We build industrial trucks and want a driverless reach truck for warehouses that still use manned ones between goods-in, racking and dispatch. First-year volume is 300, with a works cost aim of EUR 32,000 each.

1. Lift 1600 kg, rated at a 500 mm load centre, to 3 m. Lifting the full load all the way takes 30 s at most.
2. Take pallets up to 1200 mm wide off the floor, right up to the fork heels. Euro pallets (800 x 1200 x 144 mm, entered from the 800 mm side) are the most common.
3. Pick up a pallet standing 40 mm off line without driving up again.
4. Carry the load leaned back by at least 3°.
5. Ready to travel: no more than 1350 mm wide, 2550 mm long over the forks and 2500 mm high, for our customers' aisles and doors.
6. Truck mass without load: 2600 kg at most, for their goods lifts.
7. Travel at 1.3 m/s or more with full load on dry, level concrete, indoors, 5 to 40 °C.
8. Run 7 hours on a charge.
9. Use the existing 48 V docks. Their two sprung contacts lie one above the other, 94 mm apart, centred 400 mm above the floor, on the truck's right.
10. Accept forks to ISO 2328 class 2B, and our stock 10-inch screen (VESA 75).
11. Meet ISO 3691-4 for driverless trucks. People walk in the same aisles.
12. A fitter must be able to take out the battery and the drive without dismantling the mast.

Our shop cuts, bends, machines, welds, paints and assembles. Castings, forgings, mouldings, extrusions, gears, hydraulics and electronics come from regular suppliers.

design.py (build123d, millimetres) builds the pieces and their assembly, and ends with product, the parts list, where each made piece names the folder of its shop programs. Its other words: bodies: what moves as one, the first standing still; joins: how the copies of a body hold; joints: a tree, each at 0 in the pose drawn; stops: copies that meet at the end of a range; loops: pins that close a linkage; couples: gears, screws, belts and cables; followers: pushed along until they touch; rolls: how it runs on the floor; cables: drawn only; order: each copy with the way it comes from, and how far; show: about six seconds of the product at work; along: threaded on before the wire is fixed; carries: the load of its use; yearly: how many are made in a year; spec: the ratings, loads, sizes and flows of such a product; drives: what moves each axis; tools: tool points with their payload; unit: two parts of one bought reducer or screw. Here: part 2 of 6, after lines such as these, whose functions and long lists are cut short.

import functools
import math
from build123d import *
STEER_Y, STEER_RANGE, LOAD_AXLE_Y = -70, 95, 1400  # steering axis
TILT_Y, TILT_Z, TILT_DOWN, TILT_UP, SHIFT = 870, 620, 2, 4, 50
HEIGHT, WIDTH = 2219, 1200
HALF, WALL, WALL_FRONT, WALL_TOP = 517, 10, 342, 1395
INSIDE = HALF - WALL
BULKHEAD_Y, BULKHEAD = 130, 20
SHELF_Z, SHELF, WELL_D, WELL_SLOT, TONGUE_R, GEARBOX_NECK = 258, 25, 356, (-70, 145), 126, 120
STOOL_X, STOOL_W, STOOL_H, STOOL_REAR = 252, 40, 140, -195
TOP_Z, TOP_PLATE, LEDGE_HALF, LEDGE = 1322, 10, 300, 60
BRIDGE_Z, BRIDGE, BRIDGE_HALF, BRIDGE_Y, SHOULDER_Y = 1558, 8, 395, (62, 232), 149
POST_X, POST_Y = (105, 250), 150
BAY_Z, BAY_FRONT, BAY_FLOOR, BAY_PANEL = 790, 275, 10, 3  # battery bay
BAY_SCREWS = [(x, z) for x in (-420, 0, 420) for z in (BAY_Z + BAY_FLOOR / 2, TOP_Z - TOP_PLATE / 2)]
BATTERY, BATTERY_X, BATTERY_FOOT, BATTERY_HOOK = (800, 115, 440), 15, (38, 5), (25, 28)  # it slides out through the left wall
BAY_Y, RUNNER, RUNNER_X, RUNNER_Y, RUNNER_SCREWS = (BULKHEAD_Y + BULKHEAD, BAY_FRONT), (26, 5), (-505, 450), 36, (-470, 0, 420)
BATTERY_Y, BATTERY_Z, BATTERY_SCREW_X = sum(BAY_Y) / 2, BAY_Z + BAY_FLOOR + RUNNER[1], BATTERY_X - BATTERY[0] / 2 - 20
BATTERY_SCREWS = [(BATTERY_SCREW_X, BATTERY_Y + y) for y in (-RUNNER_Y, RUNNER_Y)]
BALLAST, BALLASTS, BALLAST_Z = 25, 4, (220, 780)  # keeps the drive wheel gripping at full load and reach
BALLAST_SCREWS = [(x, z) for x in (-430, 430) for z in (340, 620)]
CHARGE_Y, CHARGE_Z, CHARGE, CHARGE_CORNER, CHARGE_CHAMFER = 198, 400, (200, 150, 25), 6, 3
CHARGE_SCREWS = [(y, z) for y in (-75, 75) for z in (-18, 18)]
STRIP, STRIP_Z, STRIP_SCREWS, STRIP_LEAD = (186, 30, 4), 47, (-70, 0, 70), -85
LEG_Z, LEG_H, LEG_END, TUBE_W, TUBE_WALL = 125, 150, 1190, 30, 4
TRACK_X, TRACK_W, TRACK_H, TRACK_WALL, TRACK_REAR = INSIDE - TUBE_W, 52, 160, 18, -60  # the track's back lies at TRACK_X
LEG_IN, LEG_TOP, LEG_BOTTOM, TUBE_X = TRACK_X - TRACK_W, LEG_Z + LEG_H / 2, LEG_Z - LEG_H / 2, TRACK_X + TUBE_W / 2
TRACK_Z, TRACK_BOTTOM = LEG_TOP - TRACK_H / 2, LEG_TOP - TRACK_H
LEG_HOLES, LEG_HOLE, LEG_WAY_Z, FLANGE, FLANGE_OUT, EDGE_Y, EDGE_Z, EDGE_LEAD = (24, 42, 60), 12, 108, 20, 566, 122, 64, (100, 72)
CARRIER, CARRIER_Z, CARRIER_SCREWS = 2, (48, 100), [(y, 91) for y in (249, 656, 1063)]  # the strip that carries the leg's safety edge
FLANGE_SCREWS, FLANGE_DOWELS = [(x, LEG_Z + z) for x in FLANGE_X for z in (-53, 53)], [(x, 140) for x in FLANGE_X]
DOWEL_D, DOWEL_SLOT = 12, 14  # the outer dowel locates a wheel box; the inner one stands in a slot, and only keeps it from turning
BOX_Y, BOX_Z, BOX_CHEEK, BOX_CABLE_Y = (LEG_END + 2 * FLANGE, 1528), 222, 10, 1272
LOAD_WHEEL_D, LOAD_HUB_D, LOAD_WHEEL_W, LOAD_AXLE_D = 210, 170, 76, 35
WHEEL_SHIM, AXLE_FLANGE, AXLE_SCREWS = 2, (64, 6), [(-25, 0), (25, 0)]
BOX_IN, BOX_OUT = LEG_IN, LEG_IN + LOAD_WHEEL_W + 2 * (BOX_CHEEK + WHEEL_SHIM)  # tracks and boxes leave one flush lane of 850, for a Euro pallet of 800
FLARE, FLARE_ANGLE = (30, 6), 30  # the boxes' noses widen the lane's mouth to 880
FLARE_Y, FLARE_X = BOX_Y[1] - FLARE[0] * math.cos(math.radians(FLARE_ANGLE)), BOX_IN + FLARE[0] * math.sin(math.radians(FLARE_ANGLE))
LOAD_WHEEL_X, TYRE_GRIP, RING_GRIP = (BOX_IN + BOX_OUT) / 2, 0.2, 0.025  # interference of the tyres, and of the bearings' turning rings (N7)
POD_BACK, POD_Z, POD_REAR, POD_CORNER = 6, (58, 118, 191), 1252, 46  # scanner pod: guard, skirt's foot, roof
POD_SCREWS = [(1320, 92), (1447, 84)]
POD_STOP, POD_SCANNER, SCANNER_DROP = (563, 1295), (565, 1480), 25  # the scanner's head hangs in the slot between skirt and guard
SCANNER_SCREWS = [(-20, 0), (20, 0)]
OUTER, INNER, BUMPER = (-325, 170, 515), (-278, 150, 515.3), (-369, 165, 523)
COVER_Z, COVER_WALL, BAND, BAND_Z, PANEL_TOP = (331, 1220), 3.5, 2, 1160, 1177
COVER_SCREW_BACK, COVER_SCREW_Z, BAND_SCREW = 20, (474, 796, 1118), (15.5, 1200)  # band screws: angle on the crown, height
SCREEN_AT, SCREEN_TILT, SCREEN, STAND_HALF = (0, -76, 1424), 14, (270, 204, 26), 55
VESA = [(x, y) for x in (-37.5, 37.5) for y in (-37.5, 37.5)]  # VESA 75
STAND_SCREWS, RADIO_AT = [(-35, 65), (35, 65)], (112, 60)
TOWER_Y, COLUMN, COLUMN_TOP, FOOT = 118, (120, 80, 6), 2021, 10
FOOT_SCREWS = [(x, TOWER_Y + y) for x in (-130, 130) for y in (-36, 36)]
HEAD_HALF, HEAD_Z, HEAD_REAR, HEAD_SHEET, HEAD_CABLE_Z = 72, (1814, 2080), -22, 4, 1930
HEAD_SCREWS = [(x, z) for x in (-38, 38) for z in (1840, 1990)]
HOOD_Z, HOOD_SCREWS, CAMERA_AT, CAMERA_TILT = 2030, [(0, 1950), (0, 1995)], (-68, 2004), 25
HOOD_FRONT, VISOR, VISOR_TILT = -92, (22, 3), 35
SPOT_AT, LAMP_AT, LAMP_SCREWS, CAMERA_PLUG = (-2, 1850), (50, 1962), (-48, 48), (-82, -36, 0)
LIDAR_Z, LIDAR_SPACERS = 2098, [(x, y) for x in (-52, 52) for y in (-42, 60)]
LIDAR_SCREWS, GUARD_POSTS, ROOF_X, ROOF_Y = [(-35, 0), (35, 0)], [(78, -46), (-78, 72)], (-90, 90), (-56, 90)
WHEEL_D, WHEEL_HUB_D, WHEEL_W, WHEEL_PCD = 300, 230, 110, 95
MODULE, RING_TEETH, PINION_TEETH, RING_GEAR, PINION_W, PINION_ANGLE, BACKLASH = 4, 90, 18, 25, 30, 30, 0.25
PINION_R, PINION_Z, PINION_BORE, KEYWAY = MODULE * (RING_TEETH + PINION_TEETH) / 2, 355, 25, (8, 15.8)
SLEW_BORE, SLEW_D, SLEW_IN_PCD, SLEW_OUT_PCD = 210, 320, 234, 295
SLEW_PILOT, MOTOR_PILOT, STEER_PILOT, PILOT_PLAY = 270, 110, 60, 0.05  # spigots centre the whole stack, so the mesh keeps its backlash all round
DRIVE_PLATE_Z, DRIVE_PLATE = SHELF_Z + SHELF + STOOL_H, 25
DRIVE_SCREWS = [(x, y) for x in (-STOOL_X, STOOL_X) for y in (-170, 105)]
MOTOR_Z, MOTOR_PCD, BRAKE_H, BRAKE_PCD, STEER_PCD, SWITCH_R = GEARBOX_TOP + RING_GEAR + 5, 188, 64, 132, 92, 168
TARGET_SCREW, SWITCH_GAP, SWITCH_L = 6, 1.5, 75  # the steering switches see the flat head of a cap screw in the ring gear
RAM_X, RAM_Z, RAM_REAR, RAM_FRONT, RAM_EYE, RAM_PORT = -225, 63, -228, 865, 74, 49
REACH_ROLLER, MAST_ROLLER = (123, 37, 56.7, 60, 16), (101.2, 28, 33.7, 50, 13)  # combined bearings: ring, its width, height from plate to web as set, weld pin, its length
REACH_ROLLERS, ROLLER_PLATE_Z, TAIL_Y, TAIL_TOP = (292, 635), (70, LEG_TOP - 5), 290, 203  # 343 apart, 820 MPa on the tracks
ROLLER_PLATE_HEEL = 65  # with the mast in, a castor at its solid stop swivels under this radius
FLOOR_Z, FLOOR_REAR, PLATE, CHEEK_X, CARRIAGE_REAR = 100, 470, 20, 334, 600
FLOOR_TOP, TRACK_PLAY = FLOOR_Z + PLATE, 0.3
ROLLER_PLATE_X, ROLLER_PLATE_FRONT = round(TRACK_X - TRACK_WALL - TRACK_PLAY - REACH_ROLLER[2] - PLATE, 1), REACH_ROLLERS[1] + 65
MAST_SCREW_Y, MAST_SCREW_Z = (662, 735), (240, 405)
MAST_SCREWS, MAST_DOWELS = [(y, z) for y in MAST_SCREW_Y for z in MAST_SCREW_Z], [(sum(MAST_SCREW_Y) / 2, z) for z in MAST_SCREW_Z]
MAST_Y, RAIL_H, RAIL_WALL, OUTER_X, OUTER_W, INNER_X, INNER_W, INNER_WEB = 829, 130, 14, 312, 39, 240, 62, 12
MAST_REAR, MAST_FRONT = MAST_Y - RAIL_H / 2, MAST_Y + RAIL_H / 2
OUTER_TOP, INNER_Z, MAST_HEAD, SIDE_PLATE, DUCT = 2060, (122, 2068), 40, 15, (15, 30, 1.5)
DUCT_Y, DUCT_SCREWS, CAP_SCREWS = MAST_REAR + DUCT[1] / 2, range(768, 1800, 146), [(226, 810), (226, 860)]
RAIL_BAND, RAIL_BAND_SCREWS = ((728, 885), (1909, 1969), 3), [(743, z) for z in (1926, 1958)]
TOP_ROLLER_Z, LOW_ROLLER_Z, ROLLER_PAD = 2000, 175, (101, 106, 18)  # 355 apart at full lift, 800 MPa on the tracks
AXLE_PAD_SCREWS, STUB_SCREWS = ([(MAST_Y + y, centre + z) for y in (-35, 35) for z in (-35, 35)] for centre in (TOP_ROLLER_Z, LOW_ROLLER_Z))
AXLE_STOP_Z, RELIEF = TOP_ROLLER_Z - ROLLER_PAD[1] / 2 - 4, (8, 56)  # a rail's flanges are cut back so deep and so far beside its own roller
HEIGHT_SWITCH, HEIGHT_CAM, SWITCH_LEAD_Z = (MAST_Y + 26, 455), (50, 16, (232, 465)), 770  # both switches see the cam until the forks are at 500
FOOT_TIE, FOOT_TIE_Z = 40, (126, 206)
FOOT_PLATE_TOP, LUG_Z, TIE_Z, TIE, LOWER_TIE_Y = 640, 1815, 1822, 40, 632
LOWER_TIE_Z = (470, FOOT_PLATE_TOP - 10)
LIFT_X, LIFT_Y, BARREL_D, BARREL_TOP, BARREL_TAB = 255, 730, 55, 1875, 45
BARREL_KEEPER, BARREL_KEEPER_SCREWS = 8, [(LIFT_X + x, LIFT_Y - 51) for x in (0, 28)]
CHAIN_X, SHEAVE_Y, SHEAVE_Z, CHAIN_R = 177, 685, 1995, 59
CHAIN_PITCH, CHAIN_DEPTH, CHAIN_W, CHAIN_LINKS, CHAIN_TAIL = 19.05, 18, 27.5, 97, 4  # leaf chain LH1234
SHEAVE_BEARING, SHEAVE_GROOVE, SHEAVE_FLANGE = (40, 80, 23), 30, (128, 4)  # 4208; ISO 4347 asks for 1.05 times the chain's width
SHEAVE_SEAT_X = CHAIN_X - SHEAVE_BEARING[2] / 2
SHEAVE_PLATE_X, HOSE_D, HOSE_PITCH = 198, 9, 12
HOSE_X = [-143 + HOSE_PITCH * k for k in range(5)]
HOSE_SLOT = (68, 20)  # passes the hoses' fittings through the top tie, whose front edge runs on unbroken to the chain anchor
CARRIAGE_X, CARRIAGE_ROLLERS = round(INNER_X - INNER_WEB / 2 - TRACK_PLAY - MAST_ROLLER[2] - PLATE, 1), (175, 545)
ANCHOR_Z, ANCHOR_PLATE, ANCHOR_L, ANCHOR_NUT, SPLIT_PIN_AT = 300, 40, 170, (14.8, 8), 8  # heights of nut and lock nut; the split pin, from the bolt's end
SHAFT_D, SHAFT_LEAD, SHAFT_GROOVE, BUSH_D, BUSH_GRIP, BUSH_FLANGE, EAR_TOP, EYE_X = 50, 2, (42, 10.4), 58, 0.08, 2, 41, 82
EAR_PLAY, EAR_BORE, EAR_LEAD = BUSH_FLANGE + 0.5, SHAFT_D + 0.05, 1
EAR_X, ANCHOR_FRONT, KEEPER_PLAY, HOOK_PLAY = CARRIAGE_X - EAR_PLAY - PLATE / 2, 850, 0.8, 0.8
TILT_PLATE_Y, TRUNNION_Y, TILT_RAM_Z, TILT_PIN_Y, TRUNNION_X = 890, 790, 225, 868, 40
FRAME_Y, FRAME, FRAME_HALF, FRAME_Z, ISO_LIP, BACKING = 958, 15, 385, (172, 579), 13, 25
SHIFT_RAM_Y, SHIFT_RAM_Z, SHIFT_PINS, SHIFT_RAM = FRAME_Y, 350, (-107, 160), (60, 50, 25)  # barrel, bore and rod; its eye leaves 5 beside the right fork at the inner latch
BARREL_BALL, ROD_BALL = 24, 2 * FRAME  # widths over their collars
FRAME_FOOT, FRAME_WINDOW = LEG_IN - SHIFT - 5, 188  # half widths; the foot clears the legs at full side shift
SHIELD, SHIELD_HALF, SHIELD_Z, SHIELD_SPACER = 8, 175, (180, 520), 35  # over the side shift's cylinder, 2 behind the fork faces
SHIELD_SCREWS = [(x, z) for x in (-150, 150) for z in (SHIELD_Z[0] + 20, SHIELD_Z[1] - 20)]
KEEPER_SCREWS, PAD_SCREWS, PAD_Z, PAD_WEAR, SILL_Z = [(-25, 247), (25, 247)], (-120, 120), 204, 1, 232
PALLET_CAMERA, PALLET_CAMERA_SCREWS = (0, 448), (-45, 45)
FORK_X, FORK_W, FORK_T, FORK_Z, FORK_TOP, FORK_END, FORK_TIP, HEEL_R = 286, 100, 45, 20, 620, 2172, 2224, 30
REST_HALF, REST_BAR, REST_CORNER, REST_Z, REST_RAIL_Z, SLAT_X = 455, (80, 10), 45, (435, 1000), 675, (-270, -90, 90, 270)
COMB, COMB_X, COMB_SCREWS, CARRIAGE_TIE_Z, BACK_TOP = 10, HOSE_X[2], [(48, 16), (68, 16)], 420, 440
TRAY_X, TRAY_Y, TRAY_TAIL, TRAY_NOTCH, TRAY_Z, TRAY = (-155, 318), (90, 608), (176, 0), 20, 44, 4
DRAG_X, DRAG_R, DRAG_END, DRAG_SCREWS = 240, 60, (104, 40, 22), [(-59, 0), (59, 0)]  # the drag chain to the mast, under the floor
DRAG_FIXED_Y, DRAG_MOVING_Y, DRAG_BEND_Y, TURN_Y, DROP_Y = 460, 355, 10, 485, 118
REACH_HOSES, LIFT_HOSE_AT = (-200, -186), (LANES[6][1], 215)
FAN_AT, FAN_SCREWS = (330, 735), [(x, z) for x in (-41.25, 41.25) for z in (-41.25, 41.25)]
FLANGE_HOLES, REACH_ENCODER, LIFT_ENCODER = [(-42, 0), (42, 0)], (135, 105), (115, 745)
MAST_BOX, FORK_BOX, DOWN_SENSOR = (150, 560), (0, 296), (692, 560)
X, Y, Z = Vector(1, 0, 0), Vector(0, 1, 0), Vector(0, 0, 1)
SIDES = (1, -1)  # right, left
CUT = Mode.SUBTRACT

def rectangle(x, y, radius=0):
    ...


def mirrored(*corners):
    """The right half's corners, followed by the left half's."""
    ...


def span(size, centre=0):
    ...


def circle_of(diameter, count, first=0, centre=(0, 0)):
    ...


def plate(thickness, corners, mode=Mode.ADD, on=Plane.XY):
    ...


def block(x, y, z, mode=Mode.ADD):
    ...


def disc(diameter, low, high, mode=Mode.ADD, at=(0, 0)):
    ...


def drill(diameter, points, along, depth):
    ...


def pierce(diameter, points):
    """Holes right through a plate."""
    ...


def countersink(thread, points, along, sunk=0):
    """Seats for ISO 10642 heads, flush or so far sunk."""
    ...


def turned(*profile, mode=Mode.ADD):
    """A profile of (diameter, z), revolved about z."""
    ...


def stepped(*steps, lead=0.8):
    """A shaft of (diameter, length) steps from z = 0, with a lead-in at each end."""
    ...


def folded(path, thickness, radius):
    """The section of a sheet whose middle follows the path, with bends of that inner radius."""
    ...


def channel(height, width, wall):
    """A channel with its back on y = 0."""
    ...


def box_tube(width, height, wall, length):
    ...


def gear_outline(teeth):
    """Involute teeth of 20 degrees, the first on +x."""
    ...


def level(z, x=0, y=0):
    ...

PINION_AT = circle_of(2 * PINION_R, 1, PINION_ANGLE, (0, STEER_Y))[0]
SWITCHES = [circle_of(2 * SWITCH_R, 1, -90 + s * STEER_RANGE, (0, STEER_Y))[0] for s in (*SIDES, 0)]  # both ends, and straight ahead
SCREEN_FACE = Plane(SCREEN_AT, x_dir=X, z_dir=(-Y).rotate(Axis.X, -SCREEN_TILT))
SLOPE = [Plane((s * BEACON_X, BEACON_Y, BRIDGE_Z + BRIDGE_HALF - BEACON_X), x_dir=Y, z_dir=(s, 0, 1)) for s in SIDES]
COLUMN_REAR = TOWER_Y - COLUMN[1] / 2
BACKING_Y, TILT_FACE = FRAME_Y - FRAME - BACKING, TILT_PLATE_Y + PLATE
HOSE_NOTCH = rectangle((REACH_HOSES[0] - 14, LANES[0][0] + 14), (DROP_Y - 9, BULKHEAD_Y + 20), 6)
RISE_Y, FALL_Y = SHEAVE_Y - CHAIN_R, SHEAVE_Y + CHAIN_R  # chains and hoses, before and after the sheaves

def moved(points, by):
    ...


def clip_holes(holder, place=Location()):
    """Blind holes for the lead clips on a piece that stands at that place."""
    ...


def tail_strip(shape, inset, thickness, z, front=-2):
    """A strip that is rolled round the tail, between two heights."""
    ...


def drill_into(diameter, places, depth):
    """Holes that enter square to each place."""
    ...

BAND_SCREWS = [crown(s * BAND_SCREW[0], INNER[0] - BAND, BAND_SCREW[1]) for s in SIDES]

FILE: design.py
def make_bridge():
    """One plate over both shoulders; its slopes run forward to the walls' front edge."""
    slope_top, slope_foot = Vector(BRIDGE_HALF, BRIDGE_Z), Vector(HALF, BRIDGE_Z + BRIDGE_HALF - HALF)
    radius, length = 12, (slope_foot - slope_top).length
    mitre, bend = BRIDGE / 2 * math.tan(math.radians(22.5)), (radius + BRIDGE) * math.tan(math.radians(22.5))
    middle = [(HALF - BRIDGE / 2, WALL_TOP), (HALF - BRIDGE / 2, slope_foot.Y - mitre), (BRIDGE_HALF - mitre, BRIDGE_Z - BRIDGE / 2)]
    with BuildPart() as bridge:
        plate(WALL_FRONT - BRIDGE_Y[0], folded(mirrored(*middle), BRIDGE, radius), on=Plane.XZ.offset(-WALL_FRONT))
        face = Plane((BRIDGE_HALF, 0, BRIDGE_Z), x_dir=(1, 0, -1), z_dir=(1, 0, 1)).offset(-40)
        plate(80, [(bend, BRIDGE_Y[0]), (length - bend, SHOULDER_Y), (260, SHOULDER_Y), (260, 0), (bend, 0)], CUT, face)
        plate(80, [(length - bend, WALL_FRONT), (bend, BRIDGE_Y[1]), (-60, BRIDGE_Y[1]), (-60, 400), (length - bend, 400)], CUT, face)
        block((0, BRIDGE_HALF), (BRIDGE_Y[1], 400), (1500, 1600), CUT)
        split(bisect_by=Plane.YZ)
        mirror(about=Plane.YZ)
        drill(8, [(*p, BRIDGE_Z) for p in FOOT_SCREWS], -Z, BRIDGE)
        drill(44, [(0, TOWER_Y, BRIDGE_Z)], -Z, BRIDGE)
        drill_into(22.3, SLOPE, 12)
    return bridge.part


def make_post():
    with BuildPart() as post:
        plate(WALL, rectangle(POST_X, (TOP_Z, BRIDGE_Z - BRIDGE)))
        pierce(11, [(POST_X[1] - 45, 1505), (POST_X[1] - 85, 1505)])  # for cable ties
    return post.part


def make_cover_hoop():
    with BuildPart() as hoop:
        tail_strip(INNER, COVER_WALL, 6, (1182, COVER_Z[1]), front=-0.35)
        drill_into(6, BAND_SCREWS, 20)
    return hoop.part


def make_cover_strip():
    with BuildPart() as strip:
        plate(6, rectangle(span(2 * COVER_SCREW_BACK - 0.7), (COVER_Z[0] + 10, 1160)))
        pierce(6, [(0, z) for z in COVER_SCREW_Z])
    return strip.part


def make_bay_floor():
    with BuildPart() as floor:
        plate(BAY_FLOOR, rectangle(span(2 * INSIDE), BAY_Y))
        pierce(10, BATTERY_SCREWS)
        pierce(5, [(x, y) for x in RUNNER_SCREWS for _, y in BATTERY_SCREWS])
        drill(5, [(x, BAY_FRONT, BAY_FLOOR / 2) for x, _ in BAY_SCREWS[::2]], -Y, 13)
    return floor.part


def make_battery_runner():
    """A steel sleeve in it takes the battery screw's force."""
    with BuildPart() as runner:
        plate(RUNNER[1], rectangle(RUNNER_X, span(RUNNER[0]), 3))
        pierce(16.2, [(BATTERY_SCREW_X, 0)])
        pierce(5.5, [(x, 0) for x in RUNNER_SCREWS])
        countersink(5, [(x, 0, RUNNER[1]) for x in RUNNER_SCREWS], -Z, 0.5)
    return runner.part


def make_battery_hook():
    """The battery's far foot slides under it, and a notch in the foot round its stem."""
    x, floor, under = BATTERY_X + BATTERY[0] / 2 + BATTERY_HOOK[0], BAY_Z + BAY_FLOOR, BATTERY_Z + BATTERY_FOOT[1] + 0.5
    top = floor + BATTERY_HOOK[1]
    with BuildPart() as hook:
        plate(PLATE, [(x, floor), (x + 35, floor), (x + 20, top, 5), (x - 20, top, 3), (x - 20, under + 5), (x - 10, under), (x, under)])
    return hook.part


def make_bay_panel():
    with BuildPart() as panel:
        plate(BAY_PANEL, rectangle(span(2 * INSIDE - 16), (BAY_Z - 8, TOP_Z + 3), 5))
        pierce(5.5, BAY_SCREWS)
        with BuildSketch():
            with Locations(*[(x, z) for x in (-420, 420) for z in range(900, 1200, 30)]):
                SlotOverall(90, 8)  # vents
        extrude(amount=BAY_PANEL, mode=CUT)
    return panel.part


def make_ballast():
    """It stands on the legs while its screws go in."""
    low, high = BALLAST_Z
    with BuildPart() as ballast:
        plate(BALLAST, mirrored((LEG_IN, low, 10), (LEG_IN + 10, LEG_TOP, 5), (INSIDE - 12, LEG_TOP, 5), (INSIDE - 12, high, 15)))
        plate(BALLAST, rectangle(span(104, FAN_AT[0]), (FAN_AT[1] - 52, high + 20), 8), CUT)  # the fan's air
        pierce(17.5, BALLAST_SCREWS)
        pierce(40, [(0, high - 45)])  # lifting eye
    return ballast.part


def make_tray():
    """Carries the drag chain; its tall ends are welded to the bulkhead, and its tail reaches back beside the drive wheel."""
    (left, right), (rear, front), (tail_x, tail_y), z = TRAY_X, TRAY_Y, TRAY_TAIL, TRAY_Z + TRAY / 2
    top, under, clear = SHELF_Z - 8, LEG_TOP + 12, FLOOR_Z - 8
    with BuildPart() as tray:
        plate(front - tail_y, folded([(left + TRAY / 2, top), (left + TRAY / 2, z), (right - TRAY / 2, z), (right - TRAY / 2, top)], TRAY, TRAY), on=Plane.XZ.offset(-front))
        flank_line = [(tail_y, clear - 16), (rear, clear, 10), (rear, top), (BULKHEAD_Y, top), (BULKHEAD_Y, under), (BULKHEAD_Y + 12, under), (BULKHEAD_Y + 12, clear, 10), (front, clear - 16)]
        plate(2 * HALF, [(tail_y, 0), *flank_line, (front, 0)], Mode.INTERSECT, Plane.YZ.offset(-HALF))
        plate(SHELF_Z, rectangle((-HALF, tail_x), (tail_y - 30, rear), TRAY_NOTCH), CUT)
        drill(5, [(*p, TRAY_Z + TRAY) for p in moved(DRAG_SCREWS, (DRAG_X, DRAG_FIXED_Y))], -Z, TRAY)
    return tray.part


def make_charge_block():
    width, height, thickness = CHARGE
    with BuildPart() as insulator:
        plate(thickness, rectangle(span(width), span(height), CHARGE_CORNER))
        chamfer(insulator.edges().group_by(Axis.Z)[-1], CHARGE_CHAMFER)
        pierce(6.6, CHARGE_SCREWS)
        countersink(6, [(*p, thickness) for p in CHARGE_SCREWS], -Z)
        drill(5, [(x, s * STRIP_Z, thickness) for x in STRIP_SCREWS for s in SIDES], -Z, 17)
        pierce(13, [(STRIP_LEAD, s * STRIP_Z) for s in SIDES])
    return insulator.part


def make_charge_strip():
    with BuildPart() as strip:
        plate(STRIP[2], rectangle(span(STRIP[0]), span(STRIP[1]), 3))
        pierce(5.5, [(x, 0) for x in STRIP_SCREWS])
        countersink(5, [(x, 0, STRIP[2]) for x in STRIP_SCREWS], -Z)
    return strip.part


def make_screen_stand():
    back = SCREEN_FACE.offset(-SCREEN[2] - 2)
    low, high = (back.from_local_coords((0, up, 0)) for up in (-66, 55))
    with BuildPart() as stand:
        plate(2 * STAND_HALF, folded([(82, TOP_Z + 2), (14, TOP_Z + 2), (low.Y, low.Z), (high.Y, high.Z)], 4, 4), on=Plane.YZ.offset(-STAND_HALF))
        drill(6.6, [(*p, TOP_Z) for p in STAND_SCREWS], Z, 4)
        drill(4.5, [back.from_local_coords((*p, -3)) for p in VESA], back.z_dir, 6)
    return stand.part


# ================================================================ legs
def make_leg_track():
    with BuildPart() as track:
        plate(LEG_END - TRACK_REAR, channel(TRACK_H, TRACK_W, TRACK_WALL))
    return track.part


def make_leg_tube():
    with BuildPart() as tube:
        box_tube(TUBE_W, LEG_H, TUBE_WALL, LEG_END)
        drill(LEG_HOLE, [(0, LEG_H / 2, y) for y in LEG_HOLES], -Y, TUBE_WALL)
        drill(10, [(-TUBE_W / 2, EDGE_LEAD[1] - LEG_Z, EDGE_LEAD[0])], X, TUBE_W)  # the safety edge's lead
        drill(4, [(-TUBE_W / 2, z - LEG_Z, y) for y, z in CARRIER_SCREWS], X, TUBE_W)
    return tube.part


def make_leg_cap():
    with BuildPart() as cap:
        plate(2, rectangle(span(TUBE_W - 2), span(LEG_H - 2), 2 * TUBE_WALL - 1))
    return cap.part


def flange_plate(top, window_x, window_h, screw_hole, dowels):
    """Leg flange and box back share their holes; the front reach roller runs into the window."""
    plate(FLANGE, [(LEG_IN, TRACK_BOTTOM), (TRACK_X, TRACK_BOTTOM), (TUBE_X, LEG_BOTTOM), (FLANGE_OUT, LEG_BOTTOM), (FLANGE_OUT, LEG_TOP), *top])
    plate(FLANGE, rectangle((LEG_IN - 20, window_x), span(window_h, TRACK_Z), 2), CUT)
    pierce(screw_hole, FLANGE_SCREWS)
    pierce(DOWEL_D, dowels)
    pierce(20, [(TUBE_X, LEG_WAY_Z)])


def make_leg_flange():
    with BuildPart() as flange:
        flange_plate([(LEG_IN, LEG_TOP)], TRACK_X - TRACK_WALL + 2, TRACK_H - 2 * TRACK_WALL + 4, 16, FLANGE_DOWELS)
    return flange.part


def make_box_back(slot=DOWEL_SLOT):
    inner, outer = FLANGE_DOWELS
    with BuildPart() as back:
        flange_plate([(BOX_OUT, BOX_Z), (BOX_IN, BOX_Z)], TRACK_X - TRACK_WALL - 2, 92, 17.5, [outer])
        if slot:
            with BuildSketch(), Locations(inner):
                SlotOverall(slot, DOWEL_D)
            extrude(amount=FLANGE, mode=CUT)
    return back.part


def make_box_cheek():
    with BuildPart() as cheek:
        plate(BOX_CHEEK, [(BOX_Y[0], POD_Z[0]), (1490, POD_Z[0], 30), (BOX_Y[1], 100, 30), (BOX_Y[1], BOX_Z), (BOX_Y[0], BOX_Z)])
        pierce(LOAD_AXLE_D + 0.1, [(LOAD_AXLE_Y, LOAD_WHEEL_D / 2)])
        pierce(26, [(BOX_CABLE_Y, LEG_WAY_Z)])
        pierce(8, POD_SCREWS)
        pierce(6, moved(AXLE_SCREWS, (LOAD_AXLE_Y, LOAD_WHEEL_D / 2)))
    return cheek.part


def make_lane_cheek():
    """The wheel box's inner cheek; it ends where the flare begins."""
    front = FLARE_Y - FLARE[1] * math.sin(math.radians(FLARE_ANGLE))
    with BuildPart() as cheek:
        plate(BOX_CHEEK, [(BOX_Y[0], TRACK_BOTTOM), (LOAD_AXLE_Y, TRACK_BOTTOM, 30), (front, POD_Z[0]), (front, BOX_Z), (BOX_Y[0], BOX_Z)])
        pierce(LOAD_AXLE_D + 0.1, [(LOAD_AXLE_Y, LOAD_WHEEL_D / 2)])
    return cheek.part


def make_box_flare():
    with BuildPart() as flare:
        block(span(FLARE[1]), span(FLARE[0]), (0, BOX_Z - POD_Z[0]))
    return flare.part


def make_box_top():
    with BuildPart() as top:
        plate(WALL, [(BOX_IN, BOX_Y[0] - FLANGE, 3), (BOX_OUT, BOX_Y[0] - FLANGE, 3), (BOX_OUT, BOX_Y[1], 3), (FLARE_X, BOX_Y[1]), (BOX_IN, FLARE_Y)])
    return top.part


def make_load_hub():
    half, seat_depth = LOAD_WHEEL_W / 2, 17  # two bearings 6207
    with BuildPart() as hub:
        end = [(62, half - seat_depth), (72 - RING_GRIP, half - seat_depth), (72 - RING_GRIP, half - 1), (74, half), (LOAD_HUB_D - 3, half), (LOAD_HUB_D, half - 1.5)]
        turned(*end, *[(d, -z) for d, z in end[::-1]])
    return hub.part


def make_load_spacer():
    with BuildPart() as spacer:
        turned(*rectangle((LOAD_AXLE_D + 0.5, 45), span(LOAD_WHEEL_W - 34)))
    return spacer.part


def make_load_axle():
    """Held by its flange on the outside; its tip stays inside the inner cheek."""
    with BuildPart() as axle:
        stepped(AXLE_FLANGE, (LOAD_AXLE_D - 0.02, BOX_OUT - BOX_IN - 0.5))
        pierce(6.6, AXLE_SCREWS)
    return axle.part


def make_end_plate():
    """Holds a pin, bearing or pinion endwise under one M12 screw."""
    with BuildPart() as end:
        disc(50, 0, 6)
        pierce(13.5, [(0, 0)])
    return end.part


def make_pod_back():
    with BuildPart() as back:
        plate(POD_BACK, [(POD_REAR, POD_Z[0] + 8), (1500, POD_Z[0] + 8), (BOX_Y[1], 100), (BOX_Y[1], POD_Z[2]), (POD_REAR, POD_Z[2])])
        pierce(AXLE_FLANGE[0] + 3, [(LOAD_AXLE_Y, LOAD_WHEEL_D / 2)])
        pierce(26, [(BOX_CABLE_Y, LEG_WAY_Z)])
        pierce(9, POD_SCREWS)
    return back.part


def make_pod_roof():
    with BuildPart() as roof:
        plate(4, [(BOX_OUT, POD_REAR), (WIDTH / 2, POD_REAR, POD_CORNER), (WIDTH / 2, BOX_Y[1], 3), (BOX_OUT, BOX_Y[1])])
        pierce(22.3, [POD_STOP])
        pierce(5.5, moved(SCANNER_SCREWS, POD_SCANNER))
    return roof.part


def make_scanner_spacer():
    with BuildPart() as spacer:
        block(span(60), span(60), (0, SCANNER_DROP))
        pierce(5.5, SCANNER_SCREWS)
    return spacer.part


def make_pod_skirt():
    with BuildPart() as skirt:
        plate(POD_Z[2] - POD_Z[1], folded([(BOX_OUT + POD_BACK, POD_REAR + 1.5), (WIDTH / 2 - 1.5, POD_REAR + 1.5), (WIDTH / 2 - 1.5, BOX_Y[1])], 3, POD_CORNER - 3))
        block((590, 610), span(36, POD_SCANNER[1]), span(22, (POD_Z[2] - POD_Z[1]) / 2), CUT)  # window on the scanner's lamps
    return skirt.part


def make_pod_guard():
    with BuildPart() as guard:
        plate(8, [(BOX_OUT, POD_REAR), (WIDTH / 2 - 30, POD_REAR, 10), (WIDTH / 2, 1330, 20), (WIDTH / 2, BOX_Y[1] + 2, 12), (BOX_OUT, BOX_Y[1] + 2)])
    return guard.part


# ================================================================ tower
def make_tower_foot():
    with BuildPart() as foot:
        plate(FOOT, rectangle(span(300), span(108, TOWER_Y), 6))
        pierce(9, FOOT_SCREWS)
        pierce(44, [(0, TOWER_Y)])
    return foot.part


def make_column():
    low = BRIDGE_Z + FOOT
    with BuildPart() as column:
        box_tube(*COLUMN, COLUMN_TOP - low)
        drill(6, [(x, -COLUMN[1] / 2, z - low) for x, z in HEAD_SCREWS], Y, COLUMN[2])
        drill(36, [(0, -COLUMN[1] / 2, HEAD_CABLE_Z - low)], Y, COLUMN[2])
    return column.part


def make_column_cap():
    with BuildPart() as cap:
        plate(4, rectangle(span(COLUMN[0] - 2), span(COLUMN[1] - 2), 2 * COLUMN[2] - 1))
    return cap.part


def make_gusset():
    with BuildPart() as gusset:
        x, z = COLUMN[0] / 2, BRIDGE_Z + FOOT
        plate(8, [(x, z), (x + 66, z), (x + 66, z + 8), (x + 8, z + 62), (x, z + 62)])
    return gusset.part


def make_head_bracket():
    x, y = HEAD_HALF - HEAD_SHEET / 2, COLUMN_REAR - HEAD_SHEET / 2
    with BuildPart() as bracket:
        plate(HEAD_Z[1] - HEAD_Z[0], folded(mirrored((x, HEAD_REAR), (x, y)), HEAD_SHEET, 4), on=Plane.XY.offset(HEAD_Z[0]))
        fillet(bracket.edges().filter_by(Axis.X).group_by(Axis.Y)[0].group_by(Axis.Z)[0], 12)
        block(span(108), (60, 90), (COLUMN_TOP + 8, HEAD_Z[1]), CUT)
        drill(6.6, [(x, COLUMN_REAR, z) for x, z in HEAD_SCREWS], -Y, HEAD_SHEET)
        drill(36, [(0, COLUMN_REAR, HEAD_CABLE_Z)], -Y, HEAD_SHEET)
        for diameter, points in ((5.5, HOOD_SCREWS + [SPOT_AT]), (4, [(LAMP_AT[0] - 6, LAMP_AT[1] + z) for z in LAMP_SCREWS]), (9, [(LAMP_AT[0] - 6, LAMP_AT[1])])):
            drill(diameter, [(-100, *p) for p in points], X, 200)
    return bracket.part


def make_head_roof():
    with BuildPart() as roof:
        plate(HEAD_SHEET, rectangle(ROOF_X, ROOF_Y, 4))
        pierce(4, LIDAR_SPACERS)
        pierce(5.5, GUARD_POSTS)
        pierce(18, [(0, 0)])
    return roof.part


def make_lidar_plate():
    with BuildPart() as base:
        plate(6, rectangle(span(124), (-54, 70), 6))
        pierce(4.5, LIDAR_SPACERS)
        pierce(5.5, LIDAR_SCREWS)
        pierce(18, [(0, 0)])
    return base.part


def make_guard_post():
    length = HEIGHT - HEAD_Z[1] - 2 * HEAD_SHEET
    with BuildPart() as post:
        disc(10, 0, length)
        drill(5, [(0, 0, 0)], Z, 12)
        drill(5, [(0, 0, length)], -Z, 12)
    return post.part

def make_lidar_guard():
    with BuildPart() as guard:
        plate(HEAD_SHEET, rectangle(ROOF_X, ROOF_Y, 4))
        pierce(5.5, GUARD_POSTS)
        countersink(5, [(*p, HEAD_SHEET) for p in GUARD_POSTS], -Z)
    return guard.part


def make_camera_hood():
    x = HEAD_HALF - HEAD_SHEET - 1.5
    with BuildPart() as hood:
        plate(14 - HOOD_FRONT, folded(mirrored((x, 1930), (x, HOOD_Z - 1.5)), 3, 3), on=Plane.XZ.offset(-14))
        plate(200, [(HOOD_FRONT, 2040), (HOOD_FRONT, 1995), (-72, 1952, 40), (-25, 1934, 40), (14, 1934), (14, 2040)], Mode.INTERSECT, Plane.YZ.offset(-100))
        drill(5.5, [(-100, *p) for p in (*HOOD_SCREWS, CAMERA_AT)], X, 200)
    return hood.part


def make_hood_visor():
    """It hangs from the hood's front edge, along its own -z."""
    with BuildPart() as visor:
        block(span(2 * (HEAD_HALF - HEAD_SHEET - 6)), span(VISOR[1], -VISOR[1] / 2), (-VISOR[0], 0))
    return visor.part


# ================================================================ drive unit
def make_drive_plate():
    with BuildPart() as base:
        half = STOOL_X + STOOL_W / 2
        plate(DRIVE_PLATE, mirrored((half, BULKHEAD_Y - 1, 20), (half, -232, 20), (70, -232, 20), (30, -256, 20)))
        pierce(SLEW_PILOT, [(0, STEER_Y)])
        pierce(13.5, circle_of(SLEW_OUT_PCD, 12, 15, (0, STEER_Y)))
        pierce(17.5, DRIVE_SCREWS)
        pierce(STEER_PILOT, [PINION_AT])  # bored in one set-up with the slewing ring's seat, which sets the centre distance
        pierce(8, circle_of(STEER_PCD, 4, PINION_ANGLE + 45, PINION_AT))
        pierce(12, SWITCHES)
        clip_holes("Drive plate", level(DRIVE_PLATE_Z))
        plate(DRIVE_PLATE, HOSE_NOTCH, CUT)
    return base.part


def make_ring_gear():
    with BuildPart() as gear:
        extrude(gear_outline(RING_TEETH), RING_GEAR, dir=Z)
        pierce(SLEW_BORE, [(0, 0)])
        pierce(11, circle_of(SLEW_IN_PCD, 8, 22.5))
        pierce(TARGET_SCREW, [(0, -SWITCH_R + 2)])  # for the switches' target
    return gear.part


def make_pinion():
    with BuildPart() as pinion:
        extrude(gear_outline(PINION_TEETH), PINION_W, dir=Z)
        pierce(PINION_BORE, [(0, 0)])
        plate(PINION_W, rectangle((0, KEYWAY[1]), span(KEYWAY[0]), 0.5), CUT)  # DIN 6885 keyway
    return pinion.part


def make_drive_hub():
    half, rim = WHEEL_W / 2, WHEEL_HUB_D - 36
    with BuildPart() as hub:
        turned((50, -13), (rim, -13), (rim, -half), (WHEEL_HUB_D - 3, -half), (WHEEL_HUB_D, 1.5 - half), (WHEEL_HUB_D, half - 1.5),
               (WHEEL_HUB_D - 3, half), (rim, half), (rim, 5), (52, 5), (50, 4))
        pierce(13.5, circle_of(WHEEL_PCD, 5))
    return hub.part


# ================================================================ reach carriage
def make_roller_plate():
    (low, high), rear = ROLLER_PLATE_Z, REACH_ROLLERS[0] - 48
    with BuildPart() as side_plate:
        plate(PLATE, [(rear, low, ROLLER_PLATE_HEEL), (ROLLER_PLATE_FRONT, low, 15), (ROLLER_PLATE_FRONT, high, 5), (rear, high, 40)])
        pierce(REACH_ROLLER[3] + 0.4, [(y, TRACK_Z) for y in REACH_ROLLERS])
    return side_plate.part


def make_roller_strap():
    """Closes floor, cheek and roller plate to a box, which takes the rollers' twist."""
    with BuildPart() as strap:
        block(span(ROLLER_PLATE_X - CHEEK_X - PLATE), span(PLATE), (0, ROLLER_PLATE_FRONT - 5 - TAIL_Y))
    return strap.part


def make_carriage_floor():
    with BuildPart() as floor:
        plate(PLATE, mirrored((CHEEK_X - 8, FLOOR_REAR, 20), (CHEEK_X - 8, TAIL_Y), (ROLLER_PLATE_X, TAIL_Y), (ROLLER_PLATE_X, 820), (ROLLER_PLATE_X - 12, 832), (ROLLER_PLATE_X - 12, MAST_FRONT)))
        pierce(30.5, [(s * LIFT_X, LIFT_Y) for s in SIDES])
        pierce(10, [(s * LIFT_X, LIFT_Y - BARREL_TAB) for s in SIDES])
        pierce(5, moved(FLANGE_HOLES, LIFT_ENCODER))
    return floor.part


def make_carriage_cheek():
    with BuildPart() as cheek:
        plate(PLATE, [(TAIL_Y, FLOOR_TOP), (MAST_FRONT, FLOOR_TOP), (MAST_FRONT, 240, 10), (800, 240, 25), (800, 440, 15), (CARRIAGE_REAR - 8, 450, 15), (CARRIAGE_REAR - 8, TAIL_TOP, 30), (TAIL_Y, TAIL_TOP, 8)])
        plate(PLATE, rectangle((645, 745), (295, 360), 10), CUT)
        pierce(22, MAST_SCREWS)
        pierce(16, MAST_DOWELS)
    return cheek.part


def make_carriage_back():
    with BuildPart() as back:
        plate(PLATE, rectangle(span(2 * CHEEK_X), (FLOOR_TOP, BACK_TOP)))
        plate(PLATE, rectangle(span(400), (200, 360), 40), CUT)
        pierce(28, [LIFT_HOSE_AT])
        drill(6, [(COMB_X + x, BACK_TOP, PLATE / 2) for x, _ in COMB_SCREWS], -Y, 13)
    return back.part


def make_drag_bracket():
    with BuildPart() as bracket:
        plate(WALL, rectangle(span(136), (-DRAG_END[1] / 2, CARRIAGE_REAR - DRAG_MOVING_Y)))
        pierce(5, DRAG_SCREWS)
    return bracket.part


def make_mast_shim():
    """The mast is lowered between the cheeks with this much room a side; the shims are picked to suit."""
    with BuildPart() as shim:
        plate(CHEEK_X - OUTER_X - PLATE, rectangle((MAST_SCREW_Y[0] - 22, MAST_SCREW_Y[1] + 22), span(40), 4))
        pierce(22, [(y, 0) for y in MAST_SCREW_Y])
        pierce(17, [(MAST_DOWELS[0][0], 0)])
    return shim.part


def make_ram_lug():
    with BuildPart() as lug:
        plate(PLATE, [(700, FLOOR_Z), (700, FLOOR_Z - 15), (RAM_FRONT - 40, RAM_Z - 28, 20), (RAM_FRONT + 27, RAM_Z - 28, 20), (RAM_FRONT + 27, FLOOR_Z)])
        pierce(25, [(RAM_FRONT, RAM_Z)])
    return lug.part


def make_ram_pin():
    length = RAM_EYE + 2 + 2 * PLATE - 0.5
    with BuildPart() as pin:
        stepped((34, 5), (24.95, length))
        drill(12, [(0, 0, 5 + length)], -Z, 26)
    return pin.part


def roller_pad(z):
    """The pad in a rail's channel into which a combined bearing's pin is welded."""
    width, height, thickness = ROLLER_PAD
    plate(thickness, rectangle(span(width, MAST_Y), span(height, z), 3))
    pierce(MAST_ROLLER[3] + 0.4, [(MAST_Y, z)])


def make_mast_stub():
    with BuildPart() as stub:
        roller_pad(LOW_ROLLER_Z)
        pierce(10, STUB_SCREWS)
    return stub.part


def make_top_axle():
    """With its roller it is let down through the mast head onto a stop screw, by a handle in its top edge, and screwed from outside."""
    with BuildPart() as axle:
        roller_pad(TOP_ROLLER_Z)
        pierce(10, AXLE_PAD_SCREWS)
        drill(8, [(MAST_Y, TOP_ROLLER_Z + ROLLER_PAD[1] / 2, ROLLER_PAD[2] / 2)], -Y, 16)
    return axle.part


# ================================================================ outer mast
def make_outer_rail():
    """One rail serves both sides, so the holes of duct and height switch are there twice."""
    with BuildPart() as rail:
        plate(OUTER_TOP - FLOOR_TOP, channel(RAIL_H, OUTER_W, RAIL_WALL))
        block(span(2 * RAIL_H), (OUTER_W - RELIEF[0], 2 * OUTER_W), (TOP_ROLLER_Z - RELIEF[1] - FLOOR_TOP, OUTER_TOP), CUT)
        drill(11, [(y - MAST_Y, 0, z - FLOOR_TOP) for y, z in AXLE_PAD_SCREWS], Y, RAIL_WALL)
        drill(8, [(0, 0, AXLE_STOP_Z - FLOOR_TOP)], Y, RAIL_WALL)
        drill(12, [(s * (HEIGHT_SWITCH[0] - MAST_Y), 0, HEIGHT_SWITCH[1] - FLOOR_TOP) for s in SIDES], Y, RAIL_WALL)
        drill(4, [(s * (MAST_Y - DUCT_Y), 0, h - FLOOR_TOP) for s in SIDES for h in DUCT_SCREWS], Y, 8)
    return rail.part


def make_mast_foot():
    with BuildPart() as foot:
        heel = [(LOWER_TIE_Y, BACK_TOP), (CARRIAGE_REAR + PLATE, BACK_TOP - 10), (CARRIAGE_REAR + PLATE, 150), (LOWER_TIE_Y + 5, 135)]  # stops on the carriage's back
        plate(PLATE, [*heel, (MAST_FRONT - 14, 135, 10), (MAST_FRONT - 14, 560, 10), (815, FOOT_PLATE_TOP, 10), (LOWER_TIE_Y, FOOT_PLATE_TOP)])
        pierce(20, MAST_SCREWS)
        pierce(16, MAST_DOWELS)
        pierce(12, [DOWN_SENSOR])
        pierce(24, [HEIGHT_SWITCH])
    return foot.part


def make_lower_tie():
    with BuildPart() as tie:
        plate(PLATE, rectangle(span(2 * OUTER_X), LOWER_TIE_Z))
        pierce(5, moved(FLANGE_HOLES, MAST_BOX))
        drill(6, [(COMB_X + x, LOWER_TIE_Z[1], PLATE / 2) for x, _ in COMB_SCREWS], -Y, 13)
    return tie.part


def make_mast_lug():
    with BuildPart() as lug:
        plate(SIDE_PLATE, [(610, LUG_Z, 8), (782, LUG_Z), (782, OUTER_TOP), (590, OUTER_TOP, 28), (586, 1985, 30), (614, 1880, 30)])
        pierce(28, [(640, 2026)])  # lifting eye
        plate(SIDE_PLATE, [(696, 1872, 5), (745, 1872, 5), (752, 1918, 5), (706, 1918, 5)], CUT)
        pierce(6, RAIL_BAND_SCREWS)
    return lug.part


def make_rail_band():
    with BuildPart() as band:
        plate(RAIL_BAND[2], rectangle(*RAIL_BAND[:2], 3))
        pierce(6.6, RAIL_BAND_SCREWS)
    return band.part


def make_top_tie(slot=HOSE_SLOT):
    """Ties the lugs, steadies the cylinders and anchors the chains."""
    with BuildPart() as tie:
        plate(TIE, mirrored((40, 545, 20), (95, 586, 20), (OUTER_X, 600, 1), (OUTER_X, MAST_REAR), (274, MAST_REAR), (274, LIFT_Y), (240, LIFT_Y), (240, 658, 10), (75, 658, 20), (25, 605, 20)))
        pierce(BARREL_D + 2, [(s * LIFT_X, LIFT_Y) for s in SIDES])
        block(span(2 * LIFT_X), (LIFT_Y - BARREL_D / 2 - 1, MAST_REAR), (0, TIE), CUT)  # the cylinders come out toward the middle
        drill(8, [(s * x, y, TIE) for s in SIDES for x, y in BARREL_KEEPER_SCREWS], -Z, 17)
        pierce(6.8, right_and_left(BARREL_KEEPER_SCREWS))  # the tap drill goes right through
        pierce(17.5, [(s * CHAIN_X, SHEAVE_Y - CHAIN_R) for s in SIDES])
        if slot:
            with BuildSketch(), Locations((COMB_X, RISE_Y)):
                SlotOverall(*slot)  # hoses
            extrude(amount=TIE, mode=CUT)
        drill(6, [(COMB_X + x, SHEAVE_Y - CHAIN_R - y, TIE) for x, y in COMB_SCREWS], -Z, 13)
    return tie.part


def make_barrel_keeper():
    """Its finger shuts the cylinder's slot in the top tie."""
    x, (last, y) = LIFT_X - BARREL_D / 2 - 0.5, BARREL_KEEPER_SCREWS[-1]
    with BuildPart() as keeper:
        plate(BARREL_KEEPER, [(x - 15, y - 15, 6), (last + 15, y - 15, 6), (last + 15, y + 15, 6), (x, y + 15, 8), (x, LIFT_Y + 15, 4), (x - 15, LIFT_Y + 15, 4)])
        pierce(9, BARREL_KEEPER_SCREWS)
    return keeper.part


def make_mast_duct():
    low = FOOT_PLATE_TOP + 10
    with BuildPart() as duct:
        box_tube(*DUCT, LUG_Z - 5 - low)
        drill(4.5, [(-DUCT[0] / 2, 0, z - low) for z in DUCT_SCREWS], X, DUCT[2])
        drill(7.5, [(DUCT[0] / 2, 0, z - low) for z in DUCT_SCREWS], -X, DUCT[2])
    return duct.part


# ================================================================ inner mast
def make_inner_rail():
    """Rolled I-profile; a roller runs on each side of its web."""
    with BuildPart() as rail:
        plate(INNER_Z[1] - INNER_Z[0], rectangle(span(RAIL_H), span(INNER_W)))
        for s in SIDES:
            block(span(RAIL_H - 2 * RAIL_WALL), (s * INNER_WEB / 2, s * INNER_W), (0, INNER_Z[1]), CUT)
        block(span(2 * RAIL_H), (-INNER_W, RELIEF[0] - INNER_W / 2), (0, LOW_ROLLER_Z + RELIEF[1] - INNER_Z[0]), CUT)
        seats = [(y - MAST_Y, INNER_WEB / 2, z - INNER_Z[0]) for y, z in STUB_SCREWS]
        drill(11, seats, -Y, INNER_WEB)
        countersink(10, seats, -Y)
    return rail.part


def make_foot_tie():  # bowed back round the carriage; two of them take the low rollers' twist
    with BuildPart() as tie:
        plate(FOOT_TIE, mirrored((224, 665, 15), (224, 744, 30), (238, MAST_REAR), (199, MAST_REAR), (199, 708, 16)))
    return tie.part


def make_height_cam():
    depth, width, (low, high) = HEIGHT_CAM
    with BuildPart() as cam:
        block(span(depth), span(width), (0, high - low))
    return cam.part


def make_mast_head():
    with BuildPart() as head:
        plate(MAST_HEAD, mirrored((170, 680), (190, 630, 5), (296, 630, 5), (296, 700), (326, 722, 5), (326, MAST_FRONT + 2, 5), (208, MAST_FRONT + 2, 2), (208, 765), (175, 735)))
        pierce(17.5, [(s * LIFT_X, LIFT_Y) for s in SIDES])
        for s in SIDES:  # the top rollers go in here
            plate(MAST_HEAD, rectangle((s * (INNER_X + INNER_WEB / 2 - 1), s * (OUTER_X - RAIL_WALL + 2)), span(RAIL_H - 2 * RAIL_WALL + 3, MAST_Y), 3), CUT)
        drill(8, [(s * x, y, MAST_HEAD) for s in SIDES for x, y in CAP_SCREWS], -Z, 17)
        pierce(6.8, right_and_left(CAP_SCREWS))  # the tap drill goes right through
    return head.part


def make_head_cap():
    with BuildPart() as cap:
        plate(8, rectangle(span(94, LIFT_X), (LIFT_Y - 26, MAST_FRONT - 5), 8))
        pierce(17.5, [(LIFT_X, LIFT_Y)])
        pierce(9, CAP_SCREWS)
    return cap.part


def make_sheave_plate():
    with BuildPart() as hanger:
        plate(PLATE, [(SHEAVE_Y - 48, 1915, 20), (SHEAVE_Y + 52, 1915, 20), (SHEAVE_Y + 52, INNER_Z[1]), (SHEAVE_Y - 48, INNER_Z[1])])
        pierce(40.4, [(SHEAVE_Y, SHEAVE_Z)])
    return hanger.part


def make_sheave_pin():
    bore, _, width = SHEAVE_BEARING
    collar = SHEAVE_PLATE_X - SHEAVE_SEAT_X - width
    with BuildPart() as pin:
        stepped((40, PLATE), (50, collar), (bore - 0.01, width - 0.5))  # the standing ring slides on; the end plate clamps it
        drill(12, [(0, 0, PLATE + collar + width - 0.5)], -Z, 30)
    return pin.part


def make_sheave():
    tread, bore, half = 2 * CHAIN_R - CHAIN_DEPTH, SHEAVE_BEARING[1] - RING_GRIP, SHEAVE_BEARING[2] / 2
    groove = [(bore, -half - 2.65), (83.5, -half - 2.65), (83.5, -half), (bore, -half)]  # circlip DIN 472
    rim, inside, outside = SHEAVE_FLANGE[0], SHEAVE_GROOVE / 2, SHEAVE_GROOVE / 2 + SHEAVE_FLANGE[1]
    flange = [(rim - 2, outside), (rim, outside - 1), (rim, inside), (tread, inside)]
    with BuildPart() as sheave:
        turned((72, outside), *flange, *[(d, -z) for d, z in flange[::-1]], (bore + 2, -outside), (bore, 1 - outside), *groove, (bore, half), (72, half))
    return sheave.part


PULLEY_X = (HOSE_X[0] - 9, HOSE_X[-1] + 9)


def make_hose_pulley():
    with BuildPart() as pulley:
        disc(2 * CHAIN_R + 6, 0, PULLEY_X[1] - PULLEY_X[0])
        pierce(40.25, [(0, 0)])
        for x in HOSE_X:
            turned(*rectangle((2 * CHAIN_R - HOSE_D - 1, 140), span(HOSE_D + 0.6, x - PULLEY_X[0])), mode=CUT)
    return pulley.part


def make_pulley_sleeve():
    with BuildPart() as sleeve:
        stepped((50, PULLEY_X[0] + SHEAVE_SEAT_X - 0.2), (40, PULLEY_X[1] - PULLEY_X[0] + 0.4))
        pierce(13.5, [(0, 0)])
    return sleeve.part


# ================================================================ fork carriage
def make_carriage_plate():
    with BuildPart() as side_plate:
        plate(PLATE, [(772, 135, 15), (886, 135, 15), (886, 560), (TILT_Y + 43, 590, 15), (TILT_Y + 43, TILT_Z + 43, 20), (772, TILT_Z + 43, 20)])
        pierce(MAST_ROLLER[3] + 0.4, [(MAST_Y, z) for z in CARRIAGE_ROLLERS])
        pierce(BUSH_D, [(TILT_Y, TILT_Z)])
    return side_plate.part


TRUNNION_SCREWS = [(s * (TRUNNION_X + PLATE / 2), TRUNNION_Y + y) for s in SIDES for y in (-25, 25)]


def make_anchor_plate():
    with BuildPart() as anchor:
        plate(ANCHOR_PLATE, mirrored((196, 716, 8), (196, 772), (CARRIAGE_X, 772), (CARRIAGE_X, ANCHOR_FRONT)))
        pierce(6, [(s * CARRIAGE_X, 772) for s in SIDES])  # clears the side plates' corners; the weld fills it
        pierce(17.5, [(s * CHAIN_X, SHEAVE_Y + CHAIN_R) for s in SIDES])
        pierce(13.5, TRUNNION_SCREWS)
        plate(ANCHOR_PLATE, rectangle((HOSE_X[0] - 10, HOSE_X[1] + 10), (700, SHEAVE_Y + CHAIN_R + 12), 5), CUT)  # tilt hoses
    return anchor.part


def make_carriage_tie():
    with BuildPart() as tie:
        screws = moved(COMB_SCREWS, (COMB_X, SHEAVE_Y + CHAIN_R))
        ear = [(screws[1][0] + 16, 772), (screws[1][0] + 12, 748, 5), (screws[0][0] - 12, 748, 5), (screws[0][0] - 14, 772)]
        plate(PLATE, [(CARRIAGE_X, 860), (CARRIAGE_X, 772), *ear, (-CARRIAGE_X, 772), (-CARRIAGE_X, 860)])
        pierce(6, screws)
    return tie.part


def make_trunnion_lug():
    with BuildPart() as lug:
        nose = [(ANCHOR_FRONT + 22, ANCHOR_Z - 20, 5), (ANCHOR_FRONT + 22, ANCHOR_Z + 18), (ANCHOR_FRONT, ANCHOR_Z + 18), (ANCHOR_FRONT, ANCHOR_Z)]  # takes the cylinder's thrust to the plate's edge
        plate(PLATE, [(TRUNNION_Y - 35, TILT_RAM_Z - 35, 25), (TRUNNION_Y + 35, TILT_RAM_Z - 35, 25), (TRUNNION_Y + 38, TILT_RAM_Z + 30, 15), *nose, (TRUNNION_Y - 45, ANCHOR_Z)])
        pierce(30, [(TRUNNION_Y, TILT_RAM_Z)])
        drill(12, [(y, ANCHOR_Z, PLATE / 2) for _, y in TRUNNION_SCREWS[:2]], -Y, 27)
    return lug.part


def make_tilt_plate():
    with BuildPart() as tilt:
        plate(PLATE, rectangle(span(2 * CARRIAGE_X - 4), (170, 555), 8))
        plate(PLATE, rectangle((-135, 110), (392, 422), 10), CUT)  # hoses and cable
        pierce(10, KEEPER_SCREWS)
        pierce(30.4, [(SHIFT_PINS[0], SHIFT_RAM_Z)])
        pierce(6, [(x, PAD_Z) for x in PAD_SCREWS])
        pierce(5, [(PALLET_CAMERA[0] + x, PALLET_CAMERA[1]) for x in PALLET_CAMERA_SCREWS] + moved(FLANGE_HOLES, FORK_BOX))
    return tilt.part


def make_tilt_ear(lead=EAR_LEAD):
    with BuildPart() as ear:
        plate(PLATE, [(TILT_PLATE_Y, 470), (TILT_PLATE_Y, 555), (TILT_Y + 38, 575, 10), (TILT_Y + 38, TILT_Z + EAR_TOP, 22), (TILT_Y - 40, TILT_Z + EAR_TOP, 22), (TILT_Y - 40, 560, 20), (TILT_PLATE_Y - 14, 470)])
        pierce(EAR_BORE, [(TILT_Y, TILT_Z)])
        if lead:
            with Locations((TILT_Y, TILT_Z, PLATE)):
                Cone(EAR_BORE / 2, EAR_BORE / 2 + lead, lead, align=(Align.CENTER, Align.CENTER, Align.MAX), mode=CUT)
        drill(10, [(TILT_Y, TILT_Z + EAR_TOP, PLATE / 2)], -Y, 22)  # set screw
    return ear.part


def make_tilt_lug():
    with BuildPart() as lug:
        plate(SIDE_PLATE, [(TILT_PLATE_Y, TILT_RAM_Z - 32), (TILT_PLATE_Y, TILT_RAM_Z + 32), (TILT_PIN_Y - 22, TILT_RAM_Z + 22, 16), (TILT_PIN_Y - 22, TILT_RAM_Z - 22, 16)])
        pierce(22, [(TILT_PIN_Y, TILT_RAM_Z)])
    return lug.part


def make_tilt_pin():
    with BuildPart() as pin:
        stepped((28, 3), (22.04, 42 + 2 * SIDE_PLATE + 0.4), (21, 1.3), (22.04, 1.8), lead=0.3)  # tight in the lugs; groove for a circlip DIN 471
    return pin.part


def make_tilt_shaft():
    half, (root, width) = CARRIAGE_X + PLATE, SHAFT_GROOVE
    with BuildPart() as shaft:
        stepped((SHAFT_D, 2 * half), lead=SHAFT_LEAD)
        for s in SIDES:  # the set screws find these grooves however the shaft is turned
            turned(*rectangle((root, 2 * SHAFT_D), span(width, half + s * EAR_X)), mode=CUT)
        drill(12, [(0, 0, 2 * half)], -Z, 24)  # for a handle or a puller
    return shaft.part


def make_slide_pad():
    with BuildPart() as pad:
        plate(BACKING_Y - TILT_FACE, rectangle(span(340), span(42, PAD_Z), 4))
        pierce(6.6, [(x, PAD_Z) for x in PAD_SCREWS])
        countersink(6, [(x, PAD_Z, 0) for x in PAD_SCREWS], Z, PAD_WEAR)
    return pad.part


def make_keeper_block():
    with BuildPart() as spacer:
        block(span(80), span(25), (0, FRAME_Y + KEEPER_PLAY - TILT_FACE))
        pierce(11, [(x, 0) for x, _ in KEEPER_SCREWS])
    return spacer.part


def make_keeper():
    with BuildPart() as keeper:
        plate(WALL, rectangle(span(84), (SILL_Z - 22, 264), 5))
        pierce(11, KEEPER_SCREWS)
    return keeper.part


def make_shift_boss():
    with BuildPart() as boss:
        stepped((30, 15), (50, SHIFT_RAM_Y - BARREL_BALL / 2 - TILT_FACE))
        drill(16, [(0, 0, 15 + SHIFT_RAM_Y - BARREL_BALL / 2 - TILT_FACE)], -Z, 28)
    return boss.part


def make_shift_frame():
    """The face of the ISO 2328 class 2 carriage; the notches take the forks' latch pins."""
    low, high = FRAME_Z
    with BuildPart() as frame:
        plate(FRAME, mirrored((FRAME_FOOT, low), (FRAME_FOOT, SILL_Z - 8), (340, SILL_Z, 8), (340, 420, 8), (FRAME_HALF, REST_Z[0]), (FRAME_HALF, high), (125, high), (115, TILT_Z + 38, 8)))
        plate(FRAME, rectangle(span(2 * FRAME_WINDOW), (SILL_Z, 470), 15), CUT)
        with BuildSketch():
            with Locations(*[(s * (FORK_X + k * 50), high) for s in SIDES for k in (-1, 0)]):  # the inner ones suit a Euro pallet
                Rectangle(11, 20)
        extrude(amount=FRAME, mode=CUT)
        pierce(8, SHIELD_SCREWS)
    return frame.part


def make_shift_lug():
    """Welded behind the shift frame; it takes the cylinder's rod."""
    with BuildPart() as lug:
        plate(BACKING, rectangle((SHIFT_PINS[1] - 21, FRAME_WINDOW + 70), span(60, SHIFT_RAM_Z), 12))
        pierce(16, [(SHIFT_PINS[1], SHIFT_RAM_Z)])
    return lug.part


def make_shift_shield():
    """Keeps the load off the side shift's cylinder and hoses; the pallet camera looks through its window at any shift."""
    with BuildPart() as shield:
        plate(SHIELD, rectangle(span(2 * SHIELD_HALF), SHIELD_Z, 12))
        plate(SHIELD, rectangle(span(2 * SHIFT + 120), span(56, PALLET_CAMERA[1]), 10), CUT)
        pierce(9, SHIELD_SCREWS)
        countersink(8, [(*p, 0) for p in SHIELD_SCREWS], Z)
    return shield.part
